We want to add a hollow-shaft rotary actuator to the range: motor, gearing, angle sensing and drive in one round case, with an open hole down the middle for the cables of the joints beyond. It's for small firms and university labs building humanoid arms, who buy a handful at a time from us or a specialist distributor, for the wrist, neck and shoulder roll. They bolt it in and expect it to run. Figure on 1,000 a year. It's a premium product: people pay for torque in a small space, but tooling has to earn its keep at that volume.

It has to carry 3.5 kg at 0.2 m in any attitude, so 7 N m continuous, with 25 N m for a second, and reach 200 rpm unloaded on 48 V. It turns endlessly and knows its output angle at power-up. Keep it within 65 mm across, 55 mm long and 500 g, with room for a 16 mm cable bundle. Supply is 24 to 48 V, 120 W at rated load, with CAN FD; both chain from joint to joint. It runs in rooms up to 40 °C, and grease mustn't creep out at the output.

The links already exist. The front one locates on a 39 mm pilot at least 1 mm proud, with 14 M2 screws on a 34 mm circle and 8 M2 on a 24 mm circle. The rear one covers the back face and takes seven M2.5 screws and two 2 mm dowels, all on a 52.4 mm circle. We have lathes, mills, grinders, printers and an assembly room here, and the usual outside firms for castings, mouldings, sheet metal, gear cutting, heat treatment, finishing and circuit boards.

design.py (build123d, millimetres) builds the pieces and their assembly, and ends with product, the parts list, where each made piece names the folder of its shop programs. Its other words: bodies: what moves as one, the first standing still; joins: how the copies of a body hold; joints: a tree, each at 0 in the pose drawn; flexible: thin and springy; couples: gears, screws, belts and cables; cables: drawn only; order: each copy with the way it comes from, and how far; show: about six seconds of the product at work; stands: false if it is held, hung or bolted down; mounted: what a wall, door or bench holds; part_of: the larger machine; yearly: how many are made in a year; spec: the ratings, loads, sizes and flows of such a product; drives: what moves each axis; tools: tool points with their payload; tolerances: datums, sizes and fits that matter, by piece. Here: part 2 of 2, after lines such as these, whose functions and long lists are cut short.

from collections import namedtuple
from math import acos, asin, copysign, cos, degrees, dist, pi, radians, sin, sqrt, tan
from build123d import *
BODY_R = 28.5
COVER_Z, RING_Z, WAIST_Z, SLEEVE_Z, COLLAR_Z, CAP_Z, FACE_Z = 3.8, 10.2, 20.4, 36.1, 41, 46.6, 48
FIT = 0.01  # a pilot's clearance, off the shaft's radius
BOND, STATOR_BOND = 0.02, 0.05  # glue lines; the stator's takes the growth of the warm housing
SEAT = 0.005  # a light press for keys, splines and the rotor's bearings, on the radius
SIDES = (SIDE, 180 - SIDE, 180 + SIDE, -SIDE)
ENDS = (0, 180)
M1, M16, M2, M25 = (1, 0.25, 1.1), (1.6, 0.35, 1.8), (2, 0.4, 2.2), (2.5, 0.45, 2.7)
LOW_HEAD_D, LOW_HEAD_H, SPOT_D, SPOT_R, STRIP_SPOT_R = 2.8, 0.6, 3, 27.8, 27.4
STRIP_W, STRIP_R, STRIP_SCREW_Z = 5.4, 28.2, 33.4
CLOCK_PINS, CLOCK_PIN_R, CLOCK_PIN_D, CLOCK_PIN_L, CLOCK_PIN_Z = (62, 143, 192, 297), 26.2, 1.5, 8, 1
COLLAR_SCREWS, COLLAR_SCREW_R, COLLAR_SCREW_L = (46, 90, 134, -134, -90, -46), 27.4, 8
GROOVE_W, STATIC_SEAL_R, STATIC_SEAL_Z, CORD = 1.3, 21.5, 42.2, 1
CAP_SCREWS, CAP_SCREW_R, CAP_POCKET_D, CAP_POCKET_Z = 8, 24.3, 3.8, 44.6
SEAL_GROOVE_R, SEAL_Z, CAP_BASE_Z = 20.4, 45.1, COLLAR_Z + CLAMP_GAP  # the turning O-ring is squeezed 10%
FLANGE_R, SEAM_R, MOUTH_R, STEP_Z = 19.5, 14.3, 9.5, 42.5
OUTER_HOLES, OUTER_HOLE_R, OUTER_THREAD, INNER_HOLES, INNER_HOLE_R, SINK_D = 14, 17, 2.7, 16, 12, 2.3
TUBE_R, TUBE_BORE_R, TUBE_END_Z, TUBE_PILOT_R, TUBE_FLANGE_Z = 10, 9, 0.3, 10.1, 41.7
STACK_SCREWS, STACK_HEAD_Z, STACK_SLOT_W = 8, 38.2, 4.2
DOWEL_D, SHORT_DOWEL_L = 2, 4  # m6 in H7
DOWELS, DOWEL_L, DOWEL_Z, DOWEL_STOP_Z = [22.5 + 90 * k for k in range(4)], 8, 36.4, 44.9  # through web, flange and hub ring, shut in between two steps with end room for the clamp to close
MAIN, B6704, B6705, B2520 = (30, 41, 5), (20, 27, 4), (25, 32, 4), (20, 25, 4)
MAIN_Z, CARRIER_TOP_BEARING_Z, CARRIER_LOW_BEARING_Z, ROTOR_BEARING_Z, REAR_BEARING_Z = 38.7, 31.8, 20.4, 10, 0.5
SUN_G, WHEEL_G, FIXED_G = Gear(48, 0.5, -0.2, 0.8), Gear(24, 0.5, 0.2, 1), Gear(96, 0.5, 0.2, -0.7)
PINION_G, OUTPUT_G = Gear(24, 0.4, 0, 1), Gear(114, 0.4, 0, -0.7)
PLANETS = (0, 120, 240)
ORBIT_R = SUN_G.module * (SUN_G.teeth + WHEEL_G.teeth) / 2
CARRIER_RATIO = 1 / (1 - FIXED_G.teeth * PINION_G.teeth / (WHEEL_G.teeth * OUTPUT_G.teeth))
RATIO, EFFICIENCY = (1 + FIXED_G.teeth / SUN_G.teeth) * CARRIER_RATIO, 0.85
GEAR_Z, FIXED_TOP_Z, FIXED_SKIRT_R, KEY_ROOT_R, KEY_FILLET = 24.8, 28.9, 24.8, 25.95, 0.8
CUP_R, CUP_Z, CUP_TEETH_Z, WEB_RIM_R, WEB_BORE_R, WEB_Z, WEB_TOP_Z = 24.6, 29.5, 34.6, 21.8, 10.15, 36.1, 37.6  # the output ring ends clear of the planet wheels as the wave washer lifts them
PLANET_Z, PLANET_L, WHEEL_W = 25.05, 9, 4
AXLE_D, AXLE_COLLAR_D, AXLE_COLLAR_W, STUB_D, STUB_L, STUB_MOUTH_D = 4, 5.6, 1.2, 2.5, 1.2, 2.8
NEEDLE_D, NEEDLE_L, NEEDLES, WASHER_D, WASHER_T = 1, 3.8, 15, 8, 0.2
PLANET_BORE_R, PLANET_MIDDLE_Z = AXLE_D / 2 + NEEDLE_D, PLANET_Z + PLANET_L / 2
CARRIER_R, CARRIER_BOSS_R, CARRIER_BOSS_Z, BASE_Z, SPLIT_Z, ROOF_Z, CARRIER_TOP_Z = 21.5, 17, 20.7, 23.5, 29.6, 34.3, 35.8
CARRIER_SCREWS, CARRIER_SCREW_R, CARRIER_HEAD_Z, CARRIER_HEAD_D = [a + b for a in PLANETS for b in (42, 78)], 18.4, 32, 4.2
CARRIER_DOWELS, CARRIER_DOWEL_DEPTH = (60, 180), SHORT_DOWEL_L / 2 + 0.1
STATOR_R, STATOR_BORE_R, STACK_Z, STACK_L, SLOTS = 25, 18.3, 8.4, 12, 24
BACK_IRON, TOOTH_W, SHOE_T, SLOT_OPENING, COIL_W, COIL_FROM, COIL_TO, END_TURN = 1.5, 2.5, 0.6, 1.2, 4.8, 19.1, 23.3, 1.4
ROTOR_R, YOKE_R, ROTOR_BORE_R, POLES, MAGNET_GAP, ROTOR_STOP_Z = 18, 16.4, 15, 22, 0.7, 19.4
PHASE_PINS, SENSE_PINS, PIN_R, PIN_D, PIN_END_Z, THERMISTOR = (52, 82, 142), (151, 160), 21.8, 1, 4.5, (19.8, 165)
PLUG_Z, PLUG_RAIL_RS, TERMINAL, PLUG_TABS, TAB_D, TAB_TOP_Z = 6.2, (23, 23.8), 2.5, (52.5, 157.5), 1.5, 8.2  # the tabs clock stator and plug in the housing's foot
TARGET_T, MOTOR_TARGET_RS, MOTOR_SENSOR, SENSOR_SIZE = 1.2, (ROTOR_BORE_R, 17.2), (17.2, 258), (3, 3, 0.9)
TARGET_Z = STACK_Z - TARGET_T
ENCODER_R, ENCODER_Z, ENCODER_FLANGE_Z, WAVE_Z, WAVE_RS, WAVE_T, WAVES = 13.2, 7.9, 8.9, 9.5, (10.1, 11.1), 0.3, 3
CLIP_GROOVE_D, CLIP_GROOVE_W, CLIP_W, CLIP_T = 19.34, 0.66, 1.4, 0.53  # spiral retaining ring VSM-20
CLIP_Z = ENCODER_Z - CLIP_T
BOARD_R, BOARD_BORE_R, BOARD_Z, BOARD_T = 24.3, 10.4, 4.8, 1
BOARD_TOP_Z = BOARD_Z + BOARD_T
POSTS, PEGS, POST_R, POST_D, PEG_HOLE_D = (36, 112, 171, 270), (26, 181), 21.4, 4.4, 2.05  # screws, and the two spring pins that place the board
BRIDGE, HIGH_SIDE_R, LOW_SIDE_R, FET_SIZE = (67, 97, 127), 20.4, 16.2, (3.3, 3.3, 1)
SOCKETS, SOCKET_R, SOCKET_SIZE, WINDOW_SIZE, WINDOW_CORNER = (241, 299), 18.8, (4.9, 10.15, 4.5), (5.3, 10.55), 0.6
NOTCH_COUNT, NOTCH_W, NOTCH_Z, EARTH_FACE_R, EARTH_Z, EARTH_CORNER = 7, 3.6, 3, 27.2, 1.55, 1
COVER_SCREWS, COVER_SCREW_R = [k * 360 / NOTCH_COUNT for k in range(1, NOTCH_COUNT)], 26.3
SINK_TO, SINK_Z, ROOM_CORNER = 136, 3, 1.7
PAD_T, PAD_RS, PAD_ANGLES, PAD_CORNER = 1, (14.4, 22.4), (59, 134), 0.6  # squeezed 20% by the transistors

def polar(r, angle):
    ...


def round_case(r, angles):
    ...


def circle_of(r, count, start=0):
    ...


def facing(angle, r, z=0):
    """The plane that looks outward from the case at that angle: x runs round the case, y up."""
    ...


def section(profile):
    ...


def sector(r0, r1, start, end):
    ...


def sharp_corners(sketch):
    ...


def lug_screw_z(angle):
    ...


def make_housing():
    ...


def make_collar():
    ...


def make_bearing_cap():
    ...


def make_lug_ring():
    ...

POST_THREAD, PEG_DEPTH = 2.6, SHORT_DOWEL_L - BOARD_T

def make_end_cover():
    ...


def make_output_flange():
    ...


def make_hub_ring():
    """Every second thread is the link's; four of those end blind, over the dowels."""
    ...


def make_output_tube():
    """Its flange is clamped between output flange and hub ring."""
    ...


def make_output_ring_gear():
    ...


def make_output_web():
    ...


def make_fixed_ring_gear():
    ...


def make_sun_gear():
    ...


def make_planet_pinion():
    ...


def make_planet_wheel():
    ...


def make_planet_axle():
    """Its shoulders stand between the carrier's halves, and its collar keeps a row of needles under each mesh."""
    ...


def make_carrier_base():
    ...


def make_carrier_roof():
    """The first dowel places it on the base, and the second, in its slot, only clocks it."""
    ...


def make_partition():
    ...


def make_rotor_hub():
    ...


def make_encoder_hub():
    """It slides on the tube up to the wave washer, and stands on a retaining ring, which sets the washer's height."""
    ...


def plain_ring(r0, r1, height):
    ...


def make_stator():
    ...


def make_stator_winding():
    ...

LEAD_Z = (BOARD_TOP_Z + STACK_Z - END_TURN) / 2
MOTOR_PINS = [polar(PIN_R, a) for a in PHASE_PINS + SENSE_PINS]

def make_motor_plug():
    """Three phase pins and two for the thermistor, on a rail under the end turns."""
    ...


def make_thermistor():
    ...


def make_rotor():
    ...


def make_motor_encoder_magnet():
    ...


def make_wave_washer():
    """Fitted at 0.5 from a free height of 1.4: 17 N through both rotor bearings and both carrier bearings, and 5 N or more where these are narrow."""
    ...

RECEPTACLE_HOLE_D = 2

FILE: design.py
def make_drive_board():
    with BuildPart() as part:
        with BuildSketch():
            Circle(BOARD_R)
            Circle(BOARD_BORE_R, mode=Mode.SUBTRACT)
            with Locations(*[polar(POST_R, a) for a in POSTS]):
                Circle(M16[2] / 2, mode=Mode.SUBTRACT)
            with Locations(*[polar(POST_R, a) for a in PEGS]):
                Circle(PEG_HOLE_D / 2, mode=Mode.SUBTRACT)
            with Locations(*MOTOR_PINS):
                Circle(RECEPTACLE_HOLE_D / 2, mode=Mode.SUBTRACT)
        extrude(amount=BOARD_T)
    return part.part


def make_pin_socket():
    with BuildPart() as part:
        r, shell = PIN_D / 2, RECEPTACLE_HOLE_D / 2 - BOND
        revolve(section([(shell, BOARD_T), (shell, 0), (shell + 0.2, 0), (shell + 0.2, -0.3), (r, -0.3), (r, BOARD_T, 0.35)]), Axis.Z)
    return part.part


def chip(size):
    with BuildPart() as part:
        Box(*size, align=(Align.CENTER, Align.CENTER, Align.MIN))
    return part.part


def make_bus_socket():
    """2 x 6 pins at 1.25 pitch, with two keyways."""
    wide, long, high = SOCKET_SIZE
    with BuildPart() as part:
        Box(wide, long, high, align=(Align.CENTER, Align.CENTER, Align.MAX))
        fillet(part.edges().filter_by(Axis.Z), 0.4)
        with BuildSketch(Plane.XY.offset(-high)):
            RectangleRounded(wide - 1.6, long - 1.6, 0.4)
            with Locations((wide / 2 - 0.8, 0)), GridLocations(0, long / 2, 1, 2):
                Rectangle(0.8, 0.8)
            with GridLocations(1.25, 1.25, 2, 6):
                Circle(0.2, mode=Mode.SUBTRACT)
        extrude(amount=high - 1.5, mode=Mode.SUBTRACT)
    return part.part


def make_thermal_pad():
    with BuildPart() as part:
        with BuildSketch() as sketch:
            add(sector(*PAD_RS, *PAD_ANGLES))
            with Locations(Rot(Z=POSTS[1]) * Pos(POST_R + 2, 0)):
                SlotCenterToCenter(4, POST_D + 0.6, mode=Mode.SUBTRACT)
            fillet(sharp_corners(sketch), PAD_CORNER)
        extrude(amount=PAD_T, dir=(0, 0, 1))
    return part.part


# ---------------------------------------------------------------- standard parts

def bearing_rings(sizes):
    """Inner and outer ring; the shields and the row of balls, which runs in the inner ring's groove, go with the outer one."""
    r0, r1, width = sizes[0] / 2, sizes[1] / 2, sizes[2]
    land = (r1 - r0) / 3
    inner = [(r0 + land, width), (r0 + land, 0), (r0, 0, 0.2), (r0, width, 0.2)]
    outer = [(r1, width, 0.2), (r1, 0, 0.2), (r1 - land, 0), (r1 - land, 0.2), (r0 + land + 0.03, 0.2), (r0 + land + 0.03, width - 0.2), (r1 - land, width - 0.2), (r1 - land, width)]
    rings = []
    for profile, ball_r, mode in ((inner, 0.85 * land + FIT, Mode.SUBTRACT), (outer, 0.85 * land, Mode.ADD)):
        with BuildPart() as ring:
            revolve(section(profile), Axis.Z)
            with Locations((0, 0, width / 2)):
                Torus((r0 + r1) / 2, ball_r, mode=mode)
        rings.append(ring.part)
    return rings


def socket_screw(d, length, head_d, head_h, key):
    with BuildPart() as part:
        revolve(section([(head_d / 2, head_h, head_h / 6), (head_d / 2, 0), (d / 2, 0), (d / 2, -length, d / 9), (0, -length), (0, head_h)]), Axis.Z)
        with BuildSketch(Plane.XY.offset(head_h)):
            RegularPolygon(key / 2, 6, major_radius=False)
        extrude(amount=-min(0.55 * d, 0.8 * head_h), mode=Mode.SUBTRACT)
    return part.part


def pin(d, length):
    with BuildPart() as part:
        revolve(section([(d / 2, length, 0.2), (d / 2, 0, 0.2), (0, 0), (0, length)]), Axis.Z)
    return part.part


def slotted_pin(d, length):
    with BuildPart() as part:
        revolve(section([(d / 2, length, d / 10), (d / 2, 0, d / 10), (0.3 * d, 0), (0.3 * d, length)]), Axis.Z, 345)
    return part.part


def make_retaining_ring():
    """One turn of flat wire, with its gap away from the keyway."""
    with BuildPart() as part:
        extrude(sector(CLIP_GROOVE_D / 2, CLIP_GROOVE_D / 2 + CLIP_W, 8, 352), amount=CLIP_T, dir=(0, 0, 1))
    return part.part


def o_ring(bore):
    with BuildPart() as part:
        Torus((bore + CORD) / 2, CORD / 2)
    return part.part


def at(place, z, turn=0):
    return Pos(*place, z) * Rot(Z=turn)


def radial(r, angle, z):
    return Location(facing(angle, r, z))


if __name__ == "__main__":
    axis, down = (0, 0), Rot(X=180)
    planets = [polar(ORBIT_R, a) for a in PLANETS]
    main, thin, medium, wide = (bearing_rings(b) for b in (MAIN, B2520, B6704, B6705))
    pinion, wheel = make_planet_pinion(), make_planet_wheel()
    axle, dowel, short_dowel = make_planet_axle(), pin(DOWEL_D, DOWEL_L), pin(DOWEL_D, SHORT_DOWEL_L)
    spring_pin, board_pin = slotted_pin(CLOCK_PIN_D, CLOCK_PIN_L), slotted_pin(DOWEL_D, SHORT_DOWEL_L)
    needles, washer = plain_ring(AXLE_D / 2 + SEAT, PLANET_BORE_R, NEEDLE_L), plain_ring(AXLE_D / 2 + 0.05, WASHER_D / 2, WASHER_T)
    needle_heights = (PLANET_MIDDLE_Z - AXLE_COLLAR_W / 2 - 0.05 - NEEDLE_L, PLANET_MIDDLE_Z + AXLE_COLLAR_W / 2 + 0.05)
    cap_screw, cover_screw = socket_screw(1.6, 6, 3, 1.6, 1.5), socket_screw(1.6, 3, 3, 1.6, 1.5)
    stack_screw, collar_screw = socket_screw(2, 8, 3.8, 2, 1.5), socket_screw(1, COLLAR_SCREW_L, 2, 1, 0.7)
    case_screw, board_screw = socket_screw(1.6, 2.5, LOW_HEAD_D, LOW_HEAD_H, 0.9), socket_screw(1.6, 3, LOW_HEAD_D, LOW_HEAD_H, 0.9)
    transistor, socket, pin_socket = chip(FET_SIZE), make_bus_socket(), make_pin_socket()
    assembly = Compound(children=[
        Location() * make_housing(),  # Housing-1
        Location() * make_collar(),  # Collar-1
        Location() * make_bearing_cap(),  # Bearing cap-1
        Location() * make_lug_ring(),  # Lug ring-1
        Location() * make_end_cover(),  # End cover-1
        *[at(p, CAP_POCKET_Z) * cap_screw for p in circle_of(CAP_SCREW_R, CAP_SCREWS)],  # Cap screw
        *[at(p, COLLAR_Z) * collar_screw for p in round_case(COLLAR_SCREW_R, COLLAR_SCREWS)],  # Collar screw
        *[radial(STRIP_SPOT_R, a, STRIP_SCREW_Z) * case_screw for a in SIDES],  # Case screw
        *[radial(SPOT_R, a, lug_screw_z(a)) * case_screw for a in ENDS + SIDES],  # Case screw
        *[at(polar(CLOCK_PIN_R, a - 90), CLOCK_PIN_Z, a - 90) * spring_pin for a in CLOCK_PINS],  # Spring pin
        radial(EARTH_FACE_R, 0, EARTH_Z) * case_screw,  # Shield screw-1
        *[at(p, NOTCH_Z) * down * cover_screw for p in round_case(COVER_SCREW_R, COVER_SCREWS)],  # Cover screw
        at(axis, SEAL_Z) * o_ring(2 * FLANGE_R),  # Output seal-1
        at(axis, STATIC_SEAL_Z) * o_ring(2 * STATIC_SEAL_R),  # Cap seal-1
        at(axis, MAIN_Z) * main[0],  # Main bearing inner ring-1
        at(axis, MAIN_Z) * main[1],  # Main bearing outer ring-1
        Location() * make_output_flange(),  # Output flange-1
        Location() * make_hub_ring(),  # Hub ring-1
        Location() * make_output_tube(),  # Output tube-1
        Location() * make_output_ring_gear(),  # Output ring gear-1
        Location() * make_output_web(),  # Output web-1
        *[at(p, STACK_HEAD_Z) * down * stack_screw for p in circle_of(INNER_HOLE_R, STACK_SCREWS)],  # Output screw
        *[at(polar(INNER_HOLE_R, a), DOWEL_Z) * dowel for a in DOWELS],  # Dowel
        Location() * make_fixed_ring_gear(),  # Fixed ring gear-1
        at(axis, 0, 180 / SUN_G.teeth) * make_sun_gear(),  # Sun gear-1
        *[at(p, PLANET_Z) * pinion for p in planets],  # Planet pinion
        *[at(p, PLANET_Z) * wheel for p in planets],  # Planet wheel
        *[at(p, z) * needles for z in needle_heights for p in planets],  # Needle row
        *[at(p, PLANET_MIDDLE_Z) * axle for p in planets],  # Planet axle
        *[at(p, z) * washer for z in (GEAR_Z, ROOF_Z - WASHER_T) for p in planets],  # Thrust washer
        Location() * make_carrier_base(),  # Carrier base-1
        Location() * make_carrier_roof(),  # Carrier roof-1
        *[at(polar(CARRIER_SCREW_R, a), CARRIER_HEAD_Z) * stack_screw for a in CARRIER_SCREWS],  # Carrier screw
        *[at(polar(CARRIER_SCREW_R, a), SPLIT_Z - SHORT_DOWEL_L / 2) * short_dowel for a in CARRIER_DOWELS],  # Carrier dowel
        at(axis, CARRIER_TOP_Z) * plain_ring(TUBE_R + 0.05, TUBE_R + 1, WEB_Z - CARRIER_TOP_Z),  # Carrier shim-1
        at(axis, CARRIER_TOP_BEARING_Z) * thin[0],  # Tube bearing inner ring-1
        at(axis, CARRIER_TOP_BEARING_Z) * thin[1],  # Tube bearing outer ring-1
        at(axis, REAR_BEARING_Z) * thin[0],  # Tube bearing inner ring-2
        at(axis, REAR_BEARING_Z) * thin[1],  # Tube bearing outer ring-2
        at(axis, CARRIER_LOW_BEARING_Z) * wide[0],  # Carrier bearing inner ring-1
        at(axis, CARRIER_LOW_BEARING_Z) * wide[1],  # Carrier bearing outer ring-1
        *[at(axis, ROTOR_BEARING_Z + k * B6704[2]) * medium[0] for k in (0, 1)],  # Rotor bearing inner ring
        *[at(axis, ROTOR_BEARING_Z + k * B6704[2]) * medium[1] for k in (0, 1)],  # Rotor bearing outer ring
        Location() * make_partition(),  # Partition-1
        Location() * make_stator(),  # Stator-1
        Location() * make_stator_winding(),  # Stator winding-1
        Location() * make_motor_plug(),  # Motor plug-1
        at(polar(*THERMISTOR), STACK_Z - END_TURN, THERMISTOR[1]) * make_thermistor(),  # Thermistor-1
        Location() * make_rotor(),  # Rotor-1
        Location() * make_rotor_hub(),  # Rotor hub-1
        at(axis, WAVE_Z) * make_wave_washer(),  # Wave washer-1
        Location() * make_encoder_hub(),  # Encoder hub-1
        at(axis, CLIP_Z) * make_retaining_ring(),  # Retaining ring-1
        at(axis, TARGET_Z) * make_motor_encoder_magnet(),  # Motor encoder magnet-1
        at(axis, BOARD_Z) * make_drive_board(),  # Drive board-1
        at(polar(*MOTOR_SENSOR), BOARD_TOP_Z, MOTOR_SENSOR[1]) * chip(SENSOR_SIZE),  # Angle sensor-1
        *[at(polar(r, a), BOARD_Z - FET_SIZE[2], a) * transistor for a in BRIDGE for r in (HIGH_SIDE_R, LOW_SIDE_R)],  # Power transistor
        *[at(polar(SOCKET_R, a), BOARD_Z, a) * socket for a in SOCKETS],  # Bus socket
        *[at(p, BOARD_Z) * pin_socket for p in MOTOR_PINS],  # Pin socket
        *[at(polar(POST_R, a), BOARD_TOP_Z) * board_screw for a in POSTS],  # Board screw
        *[at(polar(POST_R, a), BOARD_Z - PEG_DEPTH, a) * board_pin for a in PEGS],  # Board pin
        at(axis, SINK_Z) * make_thermal_pad(),  # Thermal pad-1
    ])


def copies(name, last, first=1):
    return [f"{name}-{k}" for k in range(first, last + 1)]


def made(name, material, finish, **more):
    return {name: {"folder": name.lower().replace(" ", "_"), "material": material, "finish": finish, **more}}


def bearing(name, sold_as, grams):
    return {f"{name} {ring} ring": {"bought": sold_as, "material": "bearing steel 100Cr6", "finish": "steel", "grams": grams * share} for ring, share in (("inner", 0.4), ("outer", 0.6))}


def screw(sold_as, size, length, finish):
    return {"bought": sold_as, "material": "alloy steel 42CrMo4" if finish == "blackened steel" else "stainless steel 304", "finish": finish,
            "threads": [{"male": True, "d": size[0], "pitch": size[1], "from": [0, 0, 0], "to": [0, 0, -length]}]}


def dowel_pin(length):
    return {"bought": f"hardened dowel pin ISO 8734 {DOWEL_D} m6 x {length}", "material": "bearing steel 100Cr6", "finish": "steel"}


def lead(r, start, end, d, finish, end_r=None):
    """A lead that runs round under the coils, between two angles."""
    way = copysign(90, end - start)
    places = ((r, start, 0.1), (r, (start + end) / 2, 0), (end_r or r, end, 0.1))
    return {"d": d, "finish": finish, "through": [["housing", [*polar(out, a), LEAD_Z + rise], [*polar(1, a + way), 0]] for out, a, rise in places]}


def put(names, way=None, travel=15):
    return {"put": names, "from": way, "travel": travel} if way else {"put": names}


def rings(name, number=1):
    return [f"{name} inner ring-{number}", f"{name} outer ring-{number}"]


def hinge(name, on, moves, place=(0, 0), z=0):
    return {"name": name, "type": "hinge", "on": on, "moves": moves, "at": [*place, z], "axis": [0, 0, 1]}


ABOVE, BELOW = [0, 0, 1], [0, 0, -1]
BLACK = "#36373c anodised aluminium"
MOTOR_RATED, MOTOR_PEAK, MOTOR_RPM = 0.48, 1.69, 4000
DRAG, PEAK_LIMIT = 0.3, 25  # at the output, in N m: the seal's drag, and where the drive limits the current
MOTOR = f"frameless torque motor 50 x 12, stack and winding to order, 48 V, {MOTOR_RATED} N m rated, {MOTOR_PEAK} N m peak, {MOTOR_RPM} rpm"
NUMBERS = (1, 2, 3)
UNDER_BOARD = copies("Power transistor", 6) + copies("Bus socket", 2) + copies("Pin socket", 5)

product = {
    "name": "Hollow-shaft rotary actuator",
    "yearly": 1000,
    "part_of": "humanoid robot arm",
    "stands": False,
    "mounted": ["End cover-1"],
    "pieces": {
        **made("Housing", "aluminium 6061-T6", BLACK),
        **made("Collar", "aluminium 7075-T6", BLACK),
        **made("Bearing cap", "aluminium 7075-T6", BLACK),
        **made("Lug ring", "aluminium 6061-T6", BLACK),
        **made("End cover", "aluminium 6061-T6", BLACK),
        **made("Output flange", "stainless steel 303", "stainless steel"),
        **made("Hub ring", "stainless steel 303", "stainless steel"),
        **made("Output tube", "stainless steel 304", "stainless steel"),
        **made("Output web", "alloy steel 42CrMo4", "steel"),
        **made("Output ring gear", "alloy steel 42CrMo4", "steel"),
        **made("Fixed ring gear", "alloy steel 42CrMo4", "steel"),
        **made("Sun gear", "case-hardening steel 16MnCr5", "steel"),
        **made("Planet pinion", "case-hardening steel 16MnCr5", "steel"),
        **made("Planet wheel", "case-hardening steel 16MnCr5", "steel"),
        **made("Planet axle", "bearing steel 100Cr6", "steel"),
        **made("Carrier base", "aluminium 7075-T6", "aluminium"),
        **made("Carrier roof", "aluminium 7075-T6", "aluminium"),
        **made("Partition", "aluminium 6061-T6", "aluminium"),
        **made("Rotor hub", "alloy steel 42CrMo4", "steel"),
        **made("Encoder hub", "aluminium 6061-T6", "aluminium"),
        **made("Drive board", "FR4", "green"),
        **made("Thermal pad", "silicone", "light blue rubber"),
        **bearing("Main bearing", "crossed roller bearing RAU3005, 30 x 41 x 5", 20),
        **bearing("Tube bearing", "ball bearing ET2520ZZ, 20 x 25 x 4", 4),
        **bearing("Rotor bearing", "ball bearing 6704ZZ, 20 x 27 x 4", 5.5),
        **bearing("Carrier bearing", "ball bearing 6705ZZ, 25 x 32 x 4", 7),
        "Needle row": {"bought": f"set of {NEEDLES} needle rollers NRB {NEEDLE_D} x {NEEDLE_L}", "material": "bearing steel 100Cr6", "finish": "steel", "grams": 0.35},
        "Thrust washer": {"bought": "shim washer DIN 988 4 x 8 x 0.2", "material": "spring steel", "finish": "steel"},
        "Retaining ring": {"bought": "spiral retaining ring VSM-20", "material": "spring steel", "finish": "blackened steel", "flexible": True},
        "Carrier shim": {"bought": "shim washer 20 x 22 x 0.3", "material": "spring steel", "finish": "steel"},
        "Wave washer": {"bought": "wave washer 20.2 x 22.2 x 0.3, three waves, free height 1.4", "material": "spring steel", "finish": "blackened steel", "flexible": True},
        "Stator": {"bought": f"stator of {MOTOR}", "material": "electrical steel M270-35A", "finish": "dark grey steel", "grams": 50},
        "Stator winding": {"bought": f"stator of {MOTOR}", "material": "copper", "finish": "copper", "grams": 29},
        "Motor plug": {"bought": f"stator of {MOTOR}", "material": "PBT-GF30", "finish": "white plastic", "grams": 0.3},
        "Rotor": {"bought": f"magnet rotor of {MOTOR}", "material": "steel", "finish": "nickel", "grams": 26},
        "Thermistor": {"bought": "NTC thermistor 10k", "finish": "black plastic"},
        "Motor encoder magnet": {"bought": f"ring magnet 30 x 34.4 x {TARGET_T}, {POLES} poles", "finish": "dark grey", "grams": 1.5},  # its poles are in line with the rotor's
        "Angle sensor": {"bought": "MA600 absolute angle sensor chip, 16 bit, 3.3 V", "finish": "black plastic", "grams": 0.03},
        "Power transistor": {"bought": "MOSFET CSD19537Q3, 100 V 50 A, 1.2 W", "finish": "black plastic", "grams": 0.03},
        "Bus socket": {"bought": "keyed socket 2 x 6, 1.25 pitch, 2 A a pin", "finish": "black plastic", "grams": 0.5},
        "Pin socket": {"bought": "pin receptacle for 1.0 mm pin, 18 A", "material": "brass C360", "finish": "gold"},
        "Output seal": {"bought": "ORING 39x1", "material": "rubber NBR"},
        "Cap seal": {"bought": "ORING 43x1", "material": "rubber NBR"},
        "Dowel": dowel_pin(DOWEL_L),
        "Carrier dowel": dowel_pin(SHORT_DOWEL_L),
        "Spring pin": {"bought": f"slotted spring pin ISO 8752 1.5 x {CLOCK_PIN_L}", "material": "spring steel", "finish": "blackened steel"},  # drawn as fitted; free, it is 1.75 across
        "Board pin": {"bought": f"slotted spring pin ISO 8752 {DOWEL_D} x {SHORT_DOWEL_L}", "material": "spring steel", "finish": "blackened steel"},  # free, 2.35
        # Every screw but the shield's is set with removable thread locker, which also seals the threads that open into the gear room; it is listed as no join
        "Cap screw": {"bought": "ISO4762 M1.6x6", "finish": "blackened steel"},
        "Cover screw": {"bought": "ISO4762 M1.6x3", "finish": "blackened steel"},
        "Output screw": {"bought": "ISO4762 M2x8", "finish": "blackened steel"},
        "Carrier screw": {"bought": "ISO4762 M2x8", "finish": "blackened steel"},
        "Collar screw": screw(f"socket cap screw M1 x {COLLAR_SCREW_L}, stainless", M1, COLLAR_SCREW_L, "stainless steel"),
        "Case screw": screw("low-head socket screw M1.6 x 2.5", M16, 2.5, "blackened steel"),
        "Shield screw": screw("low-head socket screw M1.6 x 2.5", M16, 2.5, "blackened steel"),
        "Board screw": screw("low-head socket screw M1.6 x 3", M16, 3, "blackened steel"),
    },
    "bodies": {
        "housing": ["Housing-1"],
        "output": ["Output flange-1", "Hub ring-1", "Output tube-1", "Output web-1", "Output ring gear-1", *copies("Output screw", STACK_SCREWS), *copies("Dowel", 4), "Main bearing inner ring-1",
                   "Carrier shim-1", *copies("Tube bearing inner ring", 2), *copies("Rotor bearing inner ring", 2), "Wave washer-1", "Encoder hub-1", "Retaining ring-1"],
        "carrier": ["Carrier base-1", "Carrier roof-1", *copies("Carrier screw", 6), *copies("Carrier dowel", 2), *copies("Planet axle", 3), *copies("Thrust washer", 6),
                    "Tube bearing outer ring-1", "Carrier bearing outer ring-1"],
        "rotor": ["Rotor hub-1", "Rotor-1", "Sun gear-1", "Motor encoder magnet-1", "Carrier bearing inner ring-1", *copies("Rotor bearing outer ring", 2)],
        **{f"planet {k}": [f"Planet pinion-{k}", f"Planet wheel-{k}", f"Needle row-{k}", f"Needle row-{k + 3}"] for k in NUMBERS},
    },
    "joins": [
        ["Fixed ring gear-1", "Housing-1", "press"], ["Output web-1", "Output ring gear-1", "press"], ["Sun gear-1", "Rotor hub-1", "press"],
        *[[p, part, "press"] for p in copies("Spring pin", 4) for part in ("Lug ring-1", "End cover-1")],
        *[[p, "End cover-1", "press"] for p in copies("Board pin", 2)],
        *[[f"Planet pinion-{k}", f"Planet wheel-{k}", "press"] for k in NUMBERS],
        *[[f"Planet axle-{k}", half, "press"] for k in NUMBERS for half in ("Carrier base-1", "Carrier roof-1")],
        *[[r, "Rotor hub-1", "press"] for r in copies("Rotor bearing outer ring", 2)],
        # Retaining compound holds the housing in the lug ring, and the outer rings that sit in aluminium, which would lose a press when warm.
        # The inner rings slide on the tube: three are held by the wave washer, and the rear one floats, so that the cover draws off with its bearing and board.
        ["Lug ring-1", "Housing-1", "glue"], ["Tube bearing outer ring-1", "Carrier roof-1", "glue"], ["Carrier bearing outer ring-1", "Carrier base-1", "glue"], ["Tube bearing outer ring-2", "End cover-1", "glue"],
        ["Stator-1", "Housing-1", "glue"], ["Rotor-1", "Rotor hub-1", "glue"], ["Motor encoder magnet-1", "Rotor hub-1", "glue"], ["Thermistor-1", "Stator winding-1", "glue"],
        ["Thermal pad-1", "End cover-1", "glue"],  # by its own tacky face
        *[[c, "Drive board-1", "solder"] for c in ["Angle sensor-1"] + UNDER_BOARD],
    ],
    # All four output dowels carry torque, so their holes are reamed through the flange: from the front into the web, then from the rear into the hub ring. The three stay together as a set.
    "tolerances": {"together": [["Output flange", "Output web"], ["Output flange", "Hub ring"]]},
    "joints": [
        hinge("output", "housing", "output", z=MAIN_Z + MAIN[2] / 2),
        hinge("carrier", "output", "carrier", z=CARRIER_TOP_BEARING_Z + B2520[2] / 2),
        hinge("rotor", "carrier", "rotor", z=CARRIER_LOW_BEARING_Z + B6705[2] / 2),
        *[hinge(f"planet {k}", "carrier", f"planet {k}", polar(ORBIT_R, a), PLANET_MIDDLE_Z) for k, a in zip(NUMBERS, PLANETS)],
    ],
    # Each ratio is between joints: the carrier's turn counts from the output, the rotor's and the planets' from the carrier.
    "couples": [
        {"follows": "carrier", "drive": "output", "ratio": CARRIER_RATIO - 1, "between": ["Planet wheel-1", "Fixed ring gear-1"]},
        *[{"follows": f"planet {k}", "drive": "carrier", "ratio": -OUTPUT_G.teeth / PINION_G.teeth, "between": [f"Planet pinion-{k}", "Output ring gear-1"]} for k in NUMBERS],
        {"follows": "rotor", "drive": "planet 1", "ratio": -WHEEL_G.teeth / SUN_G.teeth, "between": ["Sun gear-1", "Planet wheel-1"]},
    ],
    # Through 19:1 and less the seal's drag, the motor gives 7 N m rated (with the link it is bolted to as its heat sink), 27 N m for a second, which the drive limits to 25, and 210 rpm unloaded.
    "drives": [{"joint": "output", "by": ["Stator-1", "Rotor-1"], "brake": False,
                "rated": round(MOTOR_RATED * RATIO * EFFICIENCY - DRAG), "peak": min(PEAK_LIMIT, round(MOTOR_PEAK * RATIO * EFFICIENCY - DRAG)), "speed": round(6 * MOTOR_RPM / RATIO)}],
    "tools": [{"on": "Output flange-1", "at": [0, 0, FACE_Z], "payload_kg": 3.5}],  # rated at 0.2 m on a link that is no part of the product, and placed on the face
    # Rails: 24 to 48 V from the robot at either bus socket (5 + 5 pins, 2.5 A rated, 9.2 A peak; the robot has the fuse, and its emergency stop cuts it);
    #   seven ceramics of 10 uF, some 21 uF at 48 V, hold its ripple to 1.7 V at rated current and 40 kHz; a 1.5 kW suppressor clamps a live plugging under 85 V, and all parts on it bear 100 V;
    #   at 56 V the processor's comparator shorts the windings, so a falling or braking load heats the motor and cannot lift the rail;
    #   3.3 V, 0.2 A from the LTC3638 and its catch diode on the board; gate supply from the DRV8353H's own charge pump, behind a filter.
    # Motor: six CSD19537Q3 (50 A) under the DRV8353H, 3.4 A rated, 13.8 A peak, measured to 23 A on four-terminal shunts and cut off near 28 A, by three leads and the motor plug (18 A a pin).
    # Thermistor: two leads and the motor plug to the STM32G431's ADC. Motor encoder: an MA600 on its SPI bus. Output encoder: coils in the board and an IPS2200, whose sine and cosine go to its ADC.
    # Controller: CAN FD on two pins of each bus socket, through the TCAN332G. There is no brake and no fan.
    "cables": [
        *[lead(PIN_R - 0.4, a + 22 * way, a + 3 * way, 0.8, f"{colour} rubber") for a, way, colour in zip(PHASE_PINS, (1, 1, -1), ("red", "yellow", "blue"))],
        *[lead(THERMISTOR[0] + off, THERMISTOR[1] - 1, a, 0.4, "white rubber", PIN_R - TERMINAL / 2) for off, a in zip((-0.5, 0.3), SENSE_PINS)],
    ],
    "order": [
        put(["Collar-1"]),
        put(rings("Main bearing"), ABOVE),
        put(["Output flange-1"], ABOVE),
        {"group": "output gear", "steps": [put(["Output ring gear-1"]), put(["Output web-1"], ABOVE), put(copies("Dowel", 4), ABOVE)]},
        put(["@output gear"], BELOW, 20),
        put(["Output tube-1"], ABOVE, 50),
        put(["Hub ring-1"], ABOVE),
        put(copies("Output screw", STACK_SCREWS), BELOW, 50),
        put(["Cap seal-1"], ABOVE),
        {"group": "cap", "steps": [put(["Bearing cap-1"]), put(["Output seal-1"], BELOW)]},
        put(["@cap"], ABOVE),
        put(copies("Cap screw", CAP_SCREWS), ABOVE),
        put(["Carrier shim-1"], BELOW, 40),
        *[{"group": f"planet {k}", "steps": [  # the needles are laid in grease
            put([f"Planet pinion-{k}"]), put([f"Planet wheel-{k}"], BELOW), put([f"Planet axle-{k}"], ABOVE),
            put([f"Needle row-{k}"], BELOW), put([f"Thrust washer-{k}"], BELOW), put([f"Needle row-{k + 3}"], ABOVE), put([f"Thrust washer-{k + 3}"], ABOVE)]} for k in NUMBERS],
        {"group": "carrier", "steps": [
            put(["Carrier base-1"]), put(rings("Carrier bearing"), BELOW), put(copies("Carrier dowel", 2), ABOVE), *[put([f"@planet {k}"], ABOVE) for k in NUMBERS],
            put(["Carrier roof-1"], ABOVE), put(copies("Carrier screw", 6), ABOVE), put(rings("Tube bearing"), ABOVE)]},
        put(["@carrier"], BELOW, 40),
        {"group": "case", "steps": [
            put(["Housing-1"]), put(["Stator-1", "Stator winding-1", "Motor plug-1"], ABOVE, 35), put(["Thermistor-1"], BELOW), put(["Partition-1"], ABOVE, 20), put(["Fixed ring gear-1"], ABOVE, 20),
            put(["Lug ring-1"], BELOW, 20), put(copies("Spring pin", 4), BELOW), *[put([f"Case screw-{k}"], [*polar(1, a - 90), 0], 6) for k, a in enumerate(ENDS + SIDES, 5)]]},
        put(["@case"], BELOW, 40),
        put(copies("Collar screw", 6), ABOVE),
        *[put([f"Case screw-{k}"], [*polar(1, a - 90), 0], 6) for k, a in enumerate(SIDES, 1)],
        {"group": "rotor", "steps": [
            put(["Rotor hub-1"]), put(["Sun gear-1"], ABOVE), put(["Rotor-1"], BELOW), put(["Motor encoder magnet-1"], BELOW),
            put(rings("Rotor bearing", 2), BELOW), put(rings("Rotor bearing", 1), BELOW)]},
        put(["@rotor"], BELOW, 35),
        put(["Wave washer-1"], BELOW),
        put(["Encoder hub-1"], BELOW),
        put(["Retaining ring-1"], BELOW),
        {"group": "board", "steps": [put(["Drive board-1"]), put(["Angle sensor-1"], ABOVE), put(UNDER_BOARD, BELOW)]},
        {"group": "cover", "steps": [
            put(["End cover-1"]), put(rings("Tube bearing", 2), ABOVE), put(copies("Board pin", 2), ABOVE), put(["Thermal pad-1"], ABOVE), put(["@board"], ABOVE),
            put(copies("Board screw", 4), ABOVE), put(["Shield screw-1"], [0, -1, 0], 6)]},
        put(["@cover"], BELOW),
        put(copies("Cover screw", 6), BELOW),
    ],
    "show": [{"move": {"output": 180}, "seconds": 2}, {"move": {"output": -90}, "seconds": 2.5}, {"move": {"output": 0}, "seconds": 1.5}],
    "spec": {"size": [2 * BODY_R, 2 * BODY_R, FACE_Z], "grams": 432, "volts": 48, "watts": 120,
             "mates": [["Output flange-1", "PCD 34"], ["Hub ring-1", "PCD 24"], ["End cover-1", "PCD 52.4"]],
             "loads": [{"joint": "output", "newton_metres": 25}]},
}
